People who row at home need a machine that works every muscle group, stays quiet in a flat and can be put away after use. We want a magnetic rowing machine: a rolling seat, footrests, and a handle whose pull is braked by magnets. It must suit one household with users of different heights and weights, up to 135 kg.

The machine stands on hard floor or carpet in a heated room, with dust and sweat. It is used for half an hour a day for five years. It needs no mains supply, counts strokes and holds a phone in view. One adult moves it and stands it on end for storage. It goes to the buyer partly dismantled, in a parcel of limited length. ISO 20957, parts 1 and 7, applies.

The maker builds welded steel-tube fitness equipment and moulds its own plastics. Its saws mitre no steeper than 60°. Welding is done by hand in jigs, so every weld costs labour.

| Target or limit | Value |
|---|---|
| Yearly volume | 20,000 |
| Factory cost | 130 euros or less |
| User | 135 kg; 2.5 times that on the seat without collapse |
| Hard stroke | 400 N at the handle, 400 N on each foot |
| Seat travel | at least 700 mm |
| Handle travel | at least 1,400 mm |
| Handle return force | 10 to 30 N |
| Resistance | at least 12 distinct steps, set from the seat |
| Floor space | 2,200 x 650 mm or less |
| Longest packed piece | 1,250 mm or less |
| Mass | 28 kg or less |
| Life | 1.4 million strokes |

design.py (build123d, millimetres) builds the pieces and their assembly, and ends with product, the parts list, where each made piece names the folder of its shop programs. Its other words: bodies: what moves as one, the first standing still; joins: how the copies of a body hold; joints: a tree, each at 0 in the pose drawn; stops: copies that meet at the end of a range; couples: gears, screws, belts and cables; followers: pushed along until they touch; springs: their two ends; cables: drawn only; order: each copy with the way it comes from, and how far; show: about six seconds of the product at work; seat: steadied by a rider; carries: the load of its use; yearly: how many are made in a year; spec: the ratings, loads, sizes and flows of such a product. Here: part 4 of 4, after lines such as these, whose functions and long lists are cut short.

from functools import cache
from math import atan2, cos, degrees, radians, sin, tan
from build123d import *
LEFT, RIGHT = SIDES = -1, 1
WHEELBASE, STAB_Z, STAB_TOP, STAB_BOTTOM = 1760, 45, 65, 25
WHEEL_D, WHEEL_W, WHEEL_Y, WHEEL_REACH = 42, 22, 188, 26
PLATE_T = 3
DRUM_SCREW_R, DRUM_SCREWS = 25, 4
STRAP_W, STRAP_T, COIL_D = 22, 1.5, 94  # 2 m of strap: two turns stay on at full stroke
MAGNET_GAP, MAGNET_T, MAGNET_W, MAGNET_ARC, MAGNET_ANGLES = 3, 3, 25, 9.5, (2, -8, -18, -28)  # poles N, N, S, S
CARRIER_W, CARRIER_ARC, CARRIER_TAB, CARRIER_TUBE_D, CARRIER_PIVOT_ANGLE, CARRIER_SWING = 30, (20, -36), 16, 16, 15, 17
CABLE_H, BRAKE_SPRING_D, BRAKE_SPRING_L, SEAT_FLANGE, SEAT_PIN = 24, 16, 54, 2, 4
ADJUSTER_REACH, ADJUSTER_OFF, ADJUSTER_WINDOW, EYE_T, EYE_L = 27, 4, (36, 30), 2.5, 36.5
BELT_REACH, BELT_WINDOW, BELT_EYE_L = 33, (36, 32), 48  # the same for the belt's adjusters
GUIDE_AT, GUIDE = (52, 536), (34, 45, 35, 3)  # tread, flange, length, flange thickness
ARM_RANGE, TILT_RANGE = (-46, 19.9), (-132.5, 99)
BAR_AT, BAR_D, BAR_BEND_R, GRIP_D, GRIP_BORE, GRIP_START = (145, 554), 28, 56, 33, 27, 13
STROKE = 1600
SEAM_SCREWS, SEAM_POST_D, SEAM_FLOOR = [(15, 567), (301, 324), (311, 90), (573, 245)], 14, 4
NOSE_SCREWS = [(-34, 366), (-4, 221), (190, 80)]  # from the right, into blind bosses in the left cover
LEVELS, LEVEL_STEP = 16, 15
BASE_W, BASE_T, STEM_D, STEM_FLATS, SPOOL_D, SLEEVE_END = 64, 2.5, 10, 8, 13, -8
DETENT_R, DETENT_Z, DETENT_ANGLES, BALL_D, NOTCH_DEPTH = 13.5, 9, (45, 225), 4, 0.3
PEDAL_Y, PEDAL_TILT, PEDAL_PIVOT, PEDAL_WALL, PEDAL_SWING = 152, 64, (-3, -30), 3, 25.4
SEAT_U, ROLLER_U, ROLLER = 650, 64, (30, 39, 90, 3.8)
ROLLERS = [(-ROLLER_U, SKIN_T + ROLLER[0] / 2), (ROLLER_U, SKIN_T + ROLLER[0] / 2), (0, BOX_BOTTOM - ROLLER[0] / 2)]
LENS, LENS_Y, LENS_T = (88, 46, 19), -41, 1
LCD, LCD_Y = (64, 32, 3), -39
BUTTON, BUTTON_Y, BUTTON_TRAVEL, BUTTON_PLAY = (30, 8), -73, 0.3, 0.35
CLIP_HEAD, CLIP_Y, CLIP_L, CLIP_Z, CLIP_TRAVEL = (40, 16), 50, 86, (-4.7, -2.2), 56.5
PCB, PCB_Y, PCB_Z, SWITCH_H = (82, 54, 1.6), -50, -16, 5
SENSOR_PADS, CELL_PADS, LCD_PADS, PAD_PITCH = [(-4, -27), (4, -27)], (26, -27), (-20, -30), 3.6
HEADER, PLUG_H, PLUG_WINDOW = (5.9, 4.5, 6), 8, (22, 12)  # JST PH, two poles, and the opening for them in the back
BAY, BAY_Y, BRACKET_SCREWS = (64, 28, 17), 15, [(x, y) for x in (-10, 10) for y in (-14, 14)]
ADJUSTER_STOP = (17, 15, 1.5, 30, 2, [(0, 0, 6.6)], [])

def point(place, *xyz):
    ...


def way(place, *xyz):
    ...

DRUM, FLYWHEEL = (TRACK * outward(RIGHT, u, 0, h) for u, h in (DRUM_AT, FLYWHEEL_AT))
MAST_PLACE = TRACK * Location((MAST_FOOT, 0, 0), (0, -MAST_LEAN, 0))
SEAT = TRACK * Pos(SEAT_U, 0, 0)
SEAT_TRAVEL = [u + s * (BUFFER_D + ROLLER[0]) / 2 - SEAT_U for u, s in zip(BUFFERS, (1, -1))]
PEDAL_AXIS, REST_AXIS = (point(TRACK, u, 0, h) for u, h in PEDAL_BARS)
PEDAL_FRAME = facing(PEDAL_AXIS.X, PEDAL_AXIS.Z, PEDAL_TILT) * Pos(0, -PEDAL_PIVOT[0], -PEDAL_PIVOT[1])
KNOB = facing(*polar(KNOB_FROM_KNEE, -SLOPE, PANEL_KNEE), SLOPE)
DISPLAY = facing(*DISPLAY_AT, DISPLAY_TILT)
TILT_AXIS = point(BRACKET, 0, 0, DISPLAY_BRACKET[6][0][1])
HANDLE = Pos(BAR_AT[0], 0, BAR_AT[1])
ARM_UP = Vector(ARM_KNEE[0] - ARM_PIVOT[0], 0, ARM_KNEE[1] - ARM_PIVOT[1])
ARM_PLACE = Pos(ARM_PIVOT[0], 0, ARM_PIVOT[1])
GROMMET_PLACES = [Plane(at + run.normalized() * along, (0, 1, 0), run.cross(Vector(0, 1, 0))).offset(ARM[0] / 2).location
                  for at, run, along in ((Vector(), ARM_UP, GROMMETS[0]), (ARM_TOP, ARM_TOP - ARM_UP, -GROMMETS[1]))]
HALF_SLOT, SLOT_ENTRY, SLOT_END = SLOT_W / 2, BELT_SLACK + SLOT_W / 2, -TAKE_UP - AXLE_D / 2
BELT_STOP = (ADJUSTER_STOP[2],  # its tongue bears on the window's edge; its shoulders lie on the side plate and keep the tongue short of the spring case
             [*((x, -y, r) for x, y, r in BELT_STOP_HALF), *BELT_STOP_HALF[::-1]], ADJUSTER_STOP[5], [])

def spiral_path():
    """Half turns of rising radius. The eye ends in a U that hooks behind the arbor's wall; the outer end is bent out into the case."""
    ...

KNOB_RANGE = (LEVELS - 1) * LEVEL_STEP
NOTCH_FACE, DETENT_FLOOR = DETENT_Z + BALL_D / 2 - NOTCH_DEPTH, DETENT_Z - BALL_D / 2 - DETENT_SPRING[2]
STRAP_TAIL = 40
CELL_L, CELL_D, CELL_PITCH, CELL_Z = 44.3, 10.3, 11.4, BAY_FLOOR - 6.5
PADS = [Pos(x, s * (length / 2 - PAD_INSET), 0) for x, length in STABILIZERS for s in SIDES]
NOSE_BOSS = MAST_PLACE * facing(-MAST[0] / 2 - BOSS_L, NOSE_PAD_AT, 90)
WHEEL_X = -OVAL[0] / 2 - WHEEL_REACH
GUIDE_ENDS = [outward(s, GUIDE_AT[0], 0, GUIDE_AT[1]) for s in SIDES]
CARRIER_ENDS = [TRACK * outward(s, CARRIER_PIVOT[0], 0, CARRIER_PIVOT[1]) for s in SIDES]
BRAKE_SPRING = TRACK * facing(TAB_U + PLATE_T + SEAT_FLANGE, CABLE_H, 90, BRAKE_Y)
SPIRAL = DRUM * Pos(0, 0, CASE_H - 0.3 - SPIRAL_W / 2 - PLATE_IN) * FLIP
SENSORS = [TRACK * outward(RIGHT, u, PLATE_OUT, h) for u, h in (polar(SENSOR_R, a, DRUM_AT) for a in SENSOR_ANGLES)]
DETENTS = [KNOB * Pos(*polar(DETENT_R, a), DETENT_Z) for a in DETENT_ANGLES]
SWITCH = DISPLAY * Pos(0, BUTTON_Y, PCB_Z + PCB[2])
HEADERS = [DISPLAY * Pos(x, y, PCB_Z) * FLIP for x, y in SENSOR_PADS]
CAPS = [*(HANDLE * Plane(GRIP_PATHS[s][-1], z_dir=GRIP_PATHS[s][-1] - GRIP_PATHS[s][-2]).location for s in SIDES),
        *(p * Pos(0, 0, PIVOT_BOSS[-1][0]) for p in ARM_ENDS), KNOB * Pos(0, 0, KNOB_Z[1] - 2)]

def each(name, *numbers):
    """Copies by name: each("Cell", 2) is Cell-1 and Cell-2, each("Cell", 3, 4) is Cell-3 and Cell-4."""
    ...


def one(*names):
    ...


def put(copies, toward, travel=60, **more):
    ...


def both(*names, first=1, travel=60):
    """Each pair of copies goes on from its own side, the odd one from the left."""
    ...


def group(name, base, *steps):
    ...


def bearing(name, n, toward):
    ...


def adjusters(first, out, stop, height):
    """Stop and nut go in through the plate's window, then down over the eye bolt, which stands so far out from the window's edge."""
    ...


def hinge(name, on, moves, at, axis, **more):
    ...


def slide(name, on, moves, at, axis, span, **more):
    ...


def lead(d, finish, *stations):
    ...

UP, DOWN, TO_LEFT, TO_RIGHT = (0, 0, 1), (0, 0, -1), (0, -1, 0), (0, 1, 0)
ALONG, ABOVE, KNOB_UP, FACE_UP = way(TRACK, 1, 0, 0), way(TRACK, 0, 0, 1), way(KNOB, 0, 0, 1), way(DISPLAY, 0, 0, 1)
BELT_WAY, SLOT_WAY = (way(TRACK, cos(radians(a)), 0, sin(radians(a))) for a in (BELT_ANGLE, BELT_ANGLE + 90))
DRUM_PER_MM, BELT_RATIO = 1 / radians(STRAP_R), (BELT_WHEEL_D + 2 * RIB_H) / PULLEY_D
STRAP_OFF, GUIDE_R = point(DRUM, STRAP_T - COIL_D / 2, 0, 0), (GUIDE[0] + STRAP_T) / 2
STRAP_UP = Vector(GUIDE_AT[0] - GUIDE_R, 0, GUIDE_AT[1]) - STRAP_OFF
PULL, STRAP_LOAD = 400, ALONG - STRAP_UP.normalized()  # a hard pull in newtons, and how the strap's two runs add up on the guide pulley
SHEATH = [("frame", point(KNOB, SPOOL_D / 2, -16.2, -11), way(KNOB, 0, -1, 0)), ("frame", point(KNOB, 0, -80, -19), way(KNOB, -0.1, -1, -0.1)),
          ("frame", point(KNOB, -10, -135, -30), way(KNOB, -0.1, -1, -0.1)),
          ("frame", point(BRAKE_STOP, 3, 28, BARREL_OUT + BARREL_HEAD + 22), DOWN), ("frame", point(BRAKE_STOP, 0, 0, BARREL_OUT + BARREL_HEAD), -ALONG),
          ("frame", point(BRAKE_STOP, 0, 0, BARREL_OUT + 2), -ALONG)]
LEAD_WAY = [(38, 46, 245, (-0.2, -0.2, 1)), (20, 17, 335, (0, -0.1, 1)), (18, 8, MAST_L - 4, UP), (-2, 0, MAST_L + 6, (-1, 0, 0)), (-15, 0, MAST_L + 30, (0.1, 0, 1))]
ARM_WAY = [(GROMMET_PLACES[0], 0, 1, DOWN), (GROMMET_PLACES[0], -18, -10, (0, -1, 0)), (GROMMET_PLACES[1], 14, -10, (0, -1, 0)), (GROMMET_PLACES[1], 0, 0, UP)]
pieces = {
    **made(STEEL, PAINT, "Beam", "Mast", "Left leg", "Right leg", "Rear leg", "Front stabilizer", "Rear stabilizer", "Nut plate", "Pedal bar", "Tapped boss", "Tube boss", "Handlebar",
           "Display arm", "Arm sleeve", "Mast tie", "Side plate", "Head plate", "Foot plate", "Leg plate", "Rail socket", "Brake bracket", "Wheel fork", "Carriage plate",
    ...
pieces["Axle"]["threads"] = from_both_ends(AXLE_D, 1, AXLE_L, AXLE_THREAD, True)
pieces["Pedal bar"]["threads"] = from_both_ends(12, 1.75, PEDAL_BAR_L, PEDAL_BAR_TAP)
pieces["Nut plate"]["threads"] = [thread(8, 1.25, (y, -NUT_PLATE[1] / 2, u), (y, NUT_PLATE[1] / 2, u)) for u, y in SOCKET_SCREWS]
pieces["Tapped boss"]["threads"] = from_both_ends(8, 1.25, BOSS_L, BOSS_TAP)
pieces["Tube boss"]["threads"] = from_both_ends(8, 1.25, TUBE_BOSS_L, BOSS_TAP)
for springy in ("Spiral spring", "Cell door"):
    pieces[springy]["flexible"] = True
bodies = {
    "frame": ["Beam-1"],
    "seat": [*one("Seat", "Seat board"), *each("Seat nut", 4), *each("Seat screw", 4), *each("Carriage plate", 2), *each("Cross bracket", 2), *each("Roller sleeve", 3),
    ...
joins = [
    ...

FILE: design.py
    *([part, "Mast-1", "weld"] for part in ["Tapped boss-1", "Mast tie-1", *each("Head plate", 2)]),
    *([part, "Mast tie-1", "weld"] for part in each("Side plate", 2)),
    *([boss, tube, "weld"] for boss, tube in zip(each("Tube boss", 6), one("Front stabilizer", "Front stabilizer", "Rear stabilizer", "Rear stabilizer", "Rail", "Rail"))),

    *([leg, f"{plate}-{n}", "weld"] for n, leg in ((1, "Left leg-1"), (2, "Right leg-1")) for plate in ("Side plate", "Foot plate")),
    *([part, "Front stabilizer-1", "weld"] for part in each("Wheel fork", 2)),
    *([part, "Rear leg-1", "weld"] for part in one("Rear stabilizer", "Leg plate")),
    *([part, "Display arm-1", "weld"] for part in ("Arm sleeve-1", "Tapped boss-2")),
    ["Carrier tube-1", "Magnet carrier-1", "weld"], ["Nut plate-1", "Rail-1", "weld"],
    # Set, pressed, snapped and glued
    *([nut, "Rail-1", "crimp"] for nut in each("Flush nut", 4) + each("Rivet nut", 2)),
    *([cap, tube, "press"] for cap, tube in zip(each("Oval cap", 4) + each("Tube plug", 2) + each("Round cap", 5),
                                                one("Front stabilizer", "Front stabilizer", "Rear stabilizer", "Rear stabilizer", "Rail", "Beam", "Handlebar", "Handlebar", "Left cover", "Right cover", "Knob"))),
    *([f"Roller bearing outer-{n}", f"Seat roller-{(n + 1) // 2}", "press"] for n in range(1, 7)),
    *([race, seat, "press"] for race, seat in zip(each("Drive bearing outer", 6), one("Drum", "Belt wheel", "Flywheel", "Small pulley", "Guide pulley", "Guide pulley"))),
    *([part, "Flywheel-1", "press"] for part in [*one("Brake ring", "Clutch cup"), *each("Ring pin", 2)]),
    *(["Stop pin-1", plate, "press"] for plate in each("Head plate", 2)),
    *([rubber, sleeve, "press"] for rubber, sleeve in zip(each("Buffer", 2) + each("Rest tube", 2), each("Buffer sleeve", 2) + each("Pedal sleeve", 3, 4))),
    *([part, "Handlebar-1", "press"] for part in one("Left grip", "Right grip")),
    *([part, "Display arm-1", "snap"] for part in each("Grommet", 2)),
    *([part, "Flywheel-1", "snap"] for part in each("Circlip", 2)),
    *([f"Sensor plug-{n}", f"Sensor socket-{n}", "press"] for n in (1, 2)),
    *([part, "Seat board-1", "press"] for part in each("Seat nut", 4)),
    *([part, "Display back-1", "press"] for part in each("Display insert", 4)),  # melted in
    *([part, "Magnet carrier-1", "glue"] for part in each("Brake magnet", len(MAGNET_ANGLES))),
    ["Trigger magnet-1", "Belt wheel-1", "glue"], ["Lens-1", "Display front-1", "glue"], ["LCD-1", "Lens-1", "glue"],
    ["Cell holder-1", "Display back-1", "glue"], ["Clip pad-1", "Display back-1", "glue"], ["Cell door-1", "Display back-1", "snap"],
    ["Spring lid-1", "Spring case-1", "glue"], ["Seat-1", "Seat board-1", "glue"],
    *([part, "Circuit board-1", "solder"] for part in ["Switch-1", *each("Sensor socket", 2)]),
    *([f"{tape}-{n}", f"Foot strap-{n}", "sew"] for tape in ("Hook tape", "Loop tape") for n in (1, 2)),
    ["Strap coil-1", "Drum-1", "tie"],  # wound on, its sewn end caught behind a slot
    ["Strap loop-1", "Handlebar-1", "tie"],  # a sewn loop, slid on between the grips
    ["Foot strap-1", "Left pedal-1", "tie"], ["Foot strap-2", "Right pedal-1", "tie"],  # led through the pedal's slots and shut by its hook and loop tapes
]

joints = [
    slide("slide", "frame", "seat", SEAT.position, ALONG, SEAT_TRAVEL),
    *(hinge(f"roller {n + 1}", "seat", f"roller {n + 1}", point(SEAT, u, 0, h), TO_RIGHT) for n, (u, h) in enumerate(ROLLERS)),
    slide("pull", "frame", "handle", HANDLE.position, ALONG, (0, STROKE), slack=True, holds_by="hand"),  # the bar is free on its strap
    hinge("guide", "frame", "guide", GUIDE_ENDS[0].position, TO_RIGHT),
    hinge("drum", "frame", "drum", DRUM.position, TO_RIGHT),
    hinge("pulley", "frame", "pulley", FLYWHEEL.position, TO_RIGHT),
    hinge("freewheel", "pulley", "flywheel", FLYWHEEL.position, TO_RIGHT, holds_by=one("Clutch cup", "Clutch rollers")),  # turns only one way: a pull locks it
    hinge("level", "frame", "knob", KNOB.position, KNOB_UP, range=[0, KNOB_RANGE], holds_by=one("Detent ball", "Knob")),
    *(slide(f"detent {n}", "frame", f"ball {n}", p.position, KNOB_UP, (-NOTCH_DEPTH - 0.1, 0)) for n, p in enumerate(DETENTS, 1)),
    hinge("brake", "frame", "carrier", CARRIER_ENDS[0].position, TO_LEFT, range=[0, CARRIER_SWING]),
    *(hinge(name, "frame", name, PEDAL_AXIS + (0, s * PEDAL_Y, 0), TO_LEFT, range=[0, PEDAL_SWING], holds_by="hand") for s, name in zip(SIDES, ("left pedal", "right pedal"))),
    *(hinge(name, "frame", name, (WHEEL_X, s * WHEEL_Y, STAB_Z), TO_RIGHT) for s, name in zip(SIDES, ("left wheel", "right wheel"))),
    hinge("fold", "frame", "arm", ARM_PLACE.position, TO_RIGHT, range=ARM_RANGE, holds_by=one("Arm bush", "Head plate")),
    hinge("tilt", "arm", "display", TILT_AXIS, TO_RIGHT, range=TILT_RANGE, holds_by=["Display bracket-1", "Tapped boss-2"]),  # under wave washers; the screws are thread-locked
    slide("press", "display", "button", SWITCH.position, -FACE_UP, (0, BUTTON_TRAVEL), holds_by=one("Switch", "Switch plunger")),
    slide("clip", "display", "clip", point(DISPLAY, 0, CLIP_Y, 0), way(DISPLAY, 0, 1, 0), (0, CLIP_TRAVEL), holds_by=one("Clip pad", "Phone clip")),
]

cables = [
    *(lead(2 * STRAP_T, "black fabric", ("drum", STRAP_OFF + (0, y, 0), STRAP_UP), ("frame", (GUIDE_AT[0] - GUIDE_R, y, GUIDE_AT[1]), STRAP_UP),
           ("frame", (GUIDE_AT[0], y, GUIDE_AT[1] + GUIDE_R + 0.5), ALONG), ("handle", (BAR_AT[0] - STRAP_TAIL, y, BAR_AT[1]), ALONG)) for y in range(-9, 10, 3)),
    # The brake wire and its sheath. It is bought with both nipples and its adjuster on, drops into the slits of spool, bracket, spring seat and tab, and winds on the spool
    lead(1.2, "steel", ("knob", point(KNOB, SPOOL_D / 2 + 0.6, 0, -11), way(KNOB, 0, -1, 0)), *SHEATH, ("carrier", point(BRAKE_SPRING, 0, 0, -SEAT_FLANGE - PLATE_T), -ALONG)),
    lead(5, "black plastic", *SHEATH),
    # Two-core sensor leads: up behind the mast, over its top, through the arm, and plugged into the back of the display
    *(lead(2.5, "black plastic", ("frame", point(p, 0, 0, 9), way(MAST_PLACE, -0.4, 0, 1)),
           *(("frame", point(MAST_PLACE, x, y + 1.4 * s, z), way(MAST_PLACE, *heading)) for x, y, z, heading in LEAD_WAY),
           *(("arm", point(ARM_PLACE * place, 1.4 * s, y, z), way(place, *heading)) for place, y, z, heading in ARM_WAY),
           *(("display", point(header, 0, 0, PLUG_H + z), FACE_UP) for z in (9, 0))) for s, p, header in zip(SIDES, SENSORS, HEADERS)),
    # Both leads of the cell holder, and the LCD's four-core ribbon as one round lead
    *(lead(1.2, colour, ("display", point(DISPLAY, 26, BAY_Y + 4 * s, CELL_Z), way(DISPLAY, 1, 0, 0)), ("display", point(DISPLAY, 30 + s, -12, -22), way(DISPLAY, 0, -1, 0)),
           ("display", point(DISPLAY, CELL_PADS[0] + s * PAD_PITCH / 2, CELL_PADS[1], PCB_Z), FACE_UP)) for s, colour in zip(SIDES, ("red plastic", "black plastic"))),
    lead(2, "white plastic", ("display", point(DISPLAY, *LCD_PADS, -LENS_T - LCD[2]), -FACE_UP), ("display", point(DISPLAY, *LCD_PADS, PCB_Z + PCB[2]), -FACE_UP)),
]

order = [
    {"put": ["Beam-1"]}, put("Rail socket-1, Pedal bar-2", -ABOVE), put("Pedal bar-1, Brake bracket-1, Mast-1", ABOVE), put("Tapped boss-1", way(MAST_PLACE, -1, 0, 0)),
    put("Mast tie-1", TO_LEFT, 90), *both("Head plate", "Side plate"), put("Left leg-1", TO_LEFT), put("Right leg-1", TO_RIGHT), put(each("Foot plate", 2), DOWN), put("Tube plug-2", -ALONG),
    group("front stabilizer", "Front stabilizer-1", put(each("Wheel fork", 2), (-1, 0, 0)), put(each("Tube boss", 2), DOWN), *both("Oval cap"),
          put(each("Transport wheel", 2), (-1, 0, 0)), *both("Wheel bolt"), put("Wheel nut-1", TO_RIGHT), put("Wheel nut-2", TO_LEFT)),
    put("@front stabilizer", DOWN), put(each("Foot screw", 4), DOWN),
    put(each("Reed sensor", 2), TO_RIGHT), put(each("Sensor nut", 2), TO_LEFT, 10),
    # The slack spring holds its eye in the lid's bore; the case is turned until the hook finds the arbor's slot, and is then pushed home
    group("spring", "Spring case-1", put("Spiral spring-1", TO_RIGHT), put("Spring lid-1", TO_RIGHT)),
    group("drum", "Drum-1", bearing("Drive bearing", 1, TO_LEFT), put("Axle-1", TO_RIGHT, 120), put("Strap coil-1", TO_RIGHT), put("Belt wheel-1", TO_RIGHT),
          bearing("Drive bearing", 2, TO_RIGHT), put(each("Drum screw", DRUM_SCREWS) + ["Trigger magnet-1"], TO_RIGHT), *both("Thin nut"), put("@spring", TO_LEFT)),
    {"put": ["@drum"], "path": [list(BELT_WAY * SLOT_ENTRY), list(SLOT_WAY * 200)]},
    group("flywheel", "Flywheel-1", put("Brake ring-1", TO_LEFT), put("Ring pin-1", -ALONG), put("Ring pin-2", ALONG),
          put("Clutch cup-1, Clutch rollers-1", TO_RIGHT), put("Circlip-2", TO_LEFT), bearing("Drive bearing", 3, TO_LEFT), put("Circlip-1", TO_LEFT),
          put("Small pulley-1", TO_RIGHT), put("Axle-2", TO_RIGHT, 120), bearing("Drive bearing", 4, TO_RIGHT), *both("Thin nut", first=3)),
    # The belt is endless: it hangs on both axles as they drop in, and is then run on to its wheels
    put("@flywheel", SLOT_WAY, 200), *both("Axle nut", first=3), {"put": ["Belt-1"], "in_place": "threaded"},
    # Once the belt is tight and the case screwed fast, the drum is wound three turns from slack and the strap is led out
    *both("Belt eye bolt", "Axle nut"), *adjusters(3, BELT_EYE_L - BELT_REACH, "Belt stop", BELT_STOP[0]), put(each("Case screw", 2), TO_LEFT),

    group("carrier", "Magnet carrier-1", put("Carrier tube-1, Spring seat-1", ALONG), put(each("Brake magnet", len(MAGNET_ANGLES)), -ALONG), put("Carrier sleeve-1", TO_LEFT, 90)),
    {"put": ["@carrier"], "path": [list(ALONG * 20), list(ABOVE * 200)]}, put("Carrier bolt-1", TO_LEFT, 110), put("Carrier nut-1", TO_RIGHT),
    put("Cable nut-2", ABOVE, 20), group("cable adjuster", "Cable adjuster-1", put("Cable nut-1", -ALONG, 20)), put("@cable adjuster", ALONG, 20), put("Brake spring-1", ABOVE, 20),
    group("guide pulley", "Guide pulley-1", bearing("Drive bearing", 5, TO_LEFT), bearing("Drive bearing", 6, TO_RIGHT)),
    put("@guide pulley", UP), put(each("Guide spacer", 2), UP), put("Guide shaft-1", TO_LEFT, 80), put(each("Shaft clip", 2), (-1, 0, 0), 20),
    group("arm", "Display arm-1", put("Arm sleeve-1, Tapped boss-2", TO_LEFT), *both("Arm bush"),
          *(put(f"Grommet-{n}", way(p, 0, 0, 1)) for n, p in enumerate(GROMMET_PLACES, 1))),
    put("@arm", ARM_UP.normalized()), put("Arm bolt-1", TO_LEFT, 80), put("Arm nut-1", TO_RIGHT), put("Stop pin-1", TO_LEFT),
    put("Right cover-1", TO_RIGHT, 300), put("Cover screw-2, Cover screw-4", TO_RIGHT),
    group("knob", "Knob base-1", put("Cable spool-1", -KNOB_UP), put(each("Detent spring", 2), KNOB_UP), put(each("Detent ball", 2), KNOB_UP), put("Knob-1", KNOB_UP),
          put("Knob washer-1", KNOB_UP), put("Knob screw-1", KNOB_UP), put("Round cap-5", KNOB_UP)),
    put("@knob", TO_LEFT, 120), put("Left cover-1", TO_LEFT, 300), put(["Cover screw-1", "Cover screw-3", *each("Seam screw", len(SEAM_SCREWS))], TO_LEFT, 100),
    put(each("Seam screw", len(SEAM_SCREWS) + 1, len(SEAM_SCREWS + NOSE_SCREWS)), TO_RIGHT, 100), *both("Round cap", first=3), put("Bottle holder-1", UP, 120), put(each("Holder screw", 2), ABOVE, 100),
    # The strap comes with its loop sewn; the bar hangs on it while the covers close, and is then let into its cradle
    group("handlebar", "Handlebar-1", *({"put": [part], "along": "Handlebar-1"} for part in one("Strap loop", "Left grip", "Right grip")),
          *(put(f"Round cap-{n + 1}", way(CAPS[n], 0, 0, 1)) for n in (0, 1))),
    put("@handlebar", ALONG, 150),
    *(group(f"roller {n}", f"Seat roller-{n}", bearing("Roller bearing", 2 * n - 1, TO_LEFT), put(f"Roller sleeve-{n}", TO_RIGHT, 100), bearing("Roller bearing", 2 * n, TO_RIGHT)) for n in (1, 2, 3)),
    group("seat pad", "Seat board-1", put(each("Seat nut", 4), ABOVE), put("Seat-1", ABOVE)),
    group("carriage", "Carriage plate-1", put("Roller spacer-1, Roller spacer-3, Roller spacer-5", TO_RIGHT), *(put(f"@roller {n}", TO_RIGHT) for n in (1, 2, 3)),
          put("Roller spacer-2, Roller spacer-4, Roller spacer-6", TO_RIGHT), put("Carriage plate-2", TO_RIGHT), put("Cross bracket-1", -ALONG), put("Cross bracket-2", ALONG),
          *both("Eye bolt"), put(each("Roller bolt", 3), TO_LEFT, 130), put(each("Roller nut", 3), TO_RIGHT), *adjusters(1, EYE_L - ADJUSTER_REACH, "Adjuster stop", ADJUSTER_STOP[1]),
          put("@seat pad", ABOVE), put(each("Seat screw", 4), -ABOVE)),
    group("rear leg", "Rear stabilizer-1", put("Rear leg-1", UP), put("Leg plate-1", UP), put(each("Tube boss", 3, 4), DOWN), *both("Oval cap", first=3)),
    group("rail", "Rail-1", put(each("Tube boss", 5, 6), -ABOVE), put("Nut plate-1", -ALONG, 110), put(each("Flush nut", 4), -ABOVE), *both("Rivet nut"), put("Rail skin-1", ABOVE),
          put("Tube plug-1", ALONG), put("@carriage", ALONG, 600), put(each("Skin screw", 4), ABOVE),
          *(put(copies, -ABOVE) for copies in (each("Buffer sleeve", 2), each("Buffer", 2), each("Buffer screw", 2))),
          put("@rear leg", -ABOVE), put(each("Frame washer", 7, 10), -ABOVE, 10), put(each("Leg screw", 4), -ABOVE, 21)),
    # The rail is pushed home against the beam's end before its screws are tightened
    put("@rail", ALONG, 120), put(each("Frame washer", 4), -ABOVE), put(each("Rail screw", 4), -ABOVE), *both("Frame washer", "Rail screw", first=5),
    *(group(f"pad {n}", f"Levelling pad-{n}", put(f"Pad nut-{n}", way(p, 0, 0, 1))) for n, p in enumerate([*PADS, NOSE_BOSS], 1)),
    *(put(f"@pad {n}", way(p, 0, 0, -1)) for n, p in enumerate([*PADS, NOSE_BOSS], 1)),
    *(step for n, (s, name) in enumerate(zip(SIDES, ("Left", "Right")), 1) for step in (
        group(f"{name} pedal", f"{name} pedal-1", *({"put": [f"{band}-{n}"], "in_place": "threaded"} for band in ("Foot strap", "Loop tape", "Hook tape")),  # sewn together first
              *(put(f"Pedal {part}-{n}", (0, s, 0), 170) for part in ("sleeve", "washer", "bolt"))),
        group(f"{name} rest", f"Pedal bolt-{n + 2}", *(put(part, (0, -s, 0), 170) for part in (f"Pedal washer-{n + 2}", f"Pedal sleeve-{n + 2}", f"Rest tube-{n}"))),
        put(f"{name} limiter-1", (0, s, 0)), put(f"@{name} pedal", (0, s, 0), 170), put(f"@{name} rest", (0, s, 0), 170))),
    group("board", "Circuit board-1", put("Switch-1, Switch plunger-1", FACE_UP), put(each("Sensor socket", 2), -FACE_UP)),
    group("display back", "Display back-1", put(each("Display insert", 4) + ["Cell holder-1"], -FACE_UP), put("Clip pad-1", FACE_UP)),
    group("display", "Display front-1", put("Lens-1", FACE_UP), put("LCD-1, Button-1, Phone clip-1", -FACE_UP), put("@board", -FACE_UP), put(each("Board screw", 4), -FACE_UP),
          put("@display back", -FACE_UP), put(each("Shell screw", 4), -FACE_UP), put("Display bracket-1", -FACE_UP), put(each("Bracket screw", 4), -FACE_UP)),
    put("@display", FACE_UP), *both("Wave washer", "Tilt washer", "Tilt screw"), put(each("Sensor plug", 2), -FACE_UP, 14), put(each("Cell", 2), -FACE_UP, 20), put("Cell door-1", -FACE_UP, 20),
]

CATCH, FINISH = (SEAT_TRAVEL[0] + 30, 150), (200, 1250)  # seat and handlebar at the two ends of a stroke
COAST = round(FINISH[1] * DRUM_PER_MM * BELT_RATIO)


def row(seat, pull, seconds, **more):
    rolled = degrees(2 * seat / ROLLER[0])
    return {"move": {"slide": seat, "roller 1": rolled, "roller 2": rolled, "pull": pull, "guide": degrees(pull / GUIDE_R), **more}, "seconds": seconds}


product = {
    "name": "Magnetic rowing machine",
    "yearly": 20000,
    "pieces": pieces,
    "bodies": bodies,
    "joins": joins,
    "joints": joints,
    "stops": [
        *({"joint": "slide", "at": at, "between": ["Seat roller-3", buffer]} for at, buffer in zip(SEAT_TRAVEL, each("Buffer", 2))),
        {"joint": "pull", "at": 0, "between": one("Left grip", "Left cover")},
        *({"joint": "level", "at": at, "between": one("Knob", "Knob base")} for at in (0, KNOB_RANGE)),
        {"joint": "brake", "at": 0, "between": one("Magnet carrier", "Brake bracket")},
        *(stop for n, name in enumerate(("Left", "Right"), 1) for stop in (
            {"joint": f"{name.lower()} pedal", "at": 0, "between": [f"{name} pedal-1", f"Rest tube-{n}"]},
            {"joint": f"{name.lower()} pedal", "at": PEDAL_SWING, "between": one(f"{name} pedal", f"{name} limiter")})),
        *({"joint": "fold", "at": at, "between": one("Display arm", "Stop pin")} for at in ARM_RANGE),
        *({"joint": "tilt", "at": at, "between": pair} for at, pair in zip(TILT_RANGE, (one("Display back", "Left cover"), ["Bracket screw-4", "Display arm-1"]))),
        {"joint": "press", "at": BUTTON_TRAVEL, "between": one("Switch plunger", "Switch")},
        *({"joint": "clip", "at": at, "between": one("Phone clip", "Display front")} for at in (0, CLIP_TRAVEL)),
    ],
    "couples": [
        {"follows": "drum", "drive": "pull", "ratio": DRUM_PER_MM, "cable": True},
        {"follows": "pulley", "drive": "drum", "between": one("Small pulley", "Belt wheel"), "belt": "Belt-1"},
        {"follows": "brake", "drive": "level", "ratio": CARRIER_SWING / KNOB_RANGE, "cable": True},
    ],
    "followers": [{"joint": f"detent {n}", "between": [f"Detent ball-{n}", "Knob-1"], "toward": 1} for n in (1, 2)],
    "springs": [
        {"copy": "Spiral spring-1", "from": ["frame", list(point(SPIRAL, *spiral_path() @ 1))], "to": ["drum", list(point(SPIRAL, *spiral_path() @ 0))]},
        {"copy": "Brake spring-1", "from": ["carrier", list(BRAKE_SPRING.position)], "to": ["frame", list(point(BRAKE_SPRING, 0, 0, BRAKE_SPRING_L))]},
        *({"copy": f"Detent spring-{n}", "from": ["frame", list(point(p, 0, 0, DETENT_FLOOR - DETENT_Z))], "to": [f"ball {n}", list(point(p, 0, 0, -BALL_D / 2))]}
          for n, p in enumerate(DETENTS, 1)),
    ],
    "cables": cables,
    "order": order,
    "show": [
        row(*CATCH, 1.2, level=8 * LEVEL_STEP),
        row(*FINISH, 1.3), row(*CATCH, 1.5, freewheel=1.5 * COAST),
        row(*FINISH, 1.3), row(0, 0, 1.5, level=0, freewheel=3 * COAST),
    ],
    "carries": [{"on": ["Seat-1"], "newtons": 1325}],
    "seat": "Seat-1",
    "spec": {"size": [1900, 550, 855], "grams": 27900, "volts": 3,
             "loads": [{"on": f"{name} pedal-1", "newtons": 400, "way": list(way(PEDAL_FRAME, 0, 0, -1))} for name in ("Left", "Right")]
             + [{"on": "Guide pulley-1", "newtons": round(PULL * STRAP_LOAD.length), "way": list(STRAP_LOAD.normalized())}]},
}
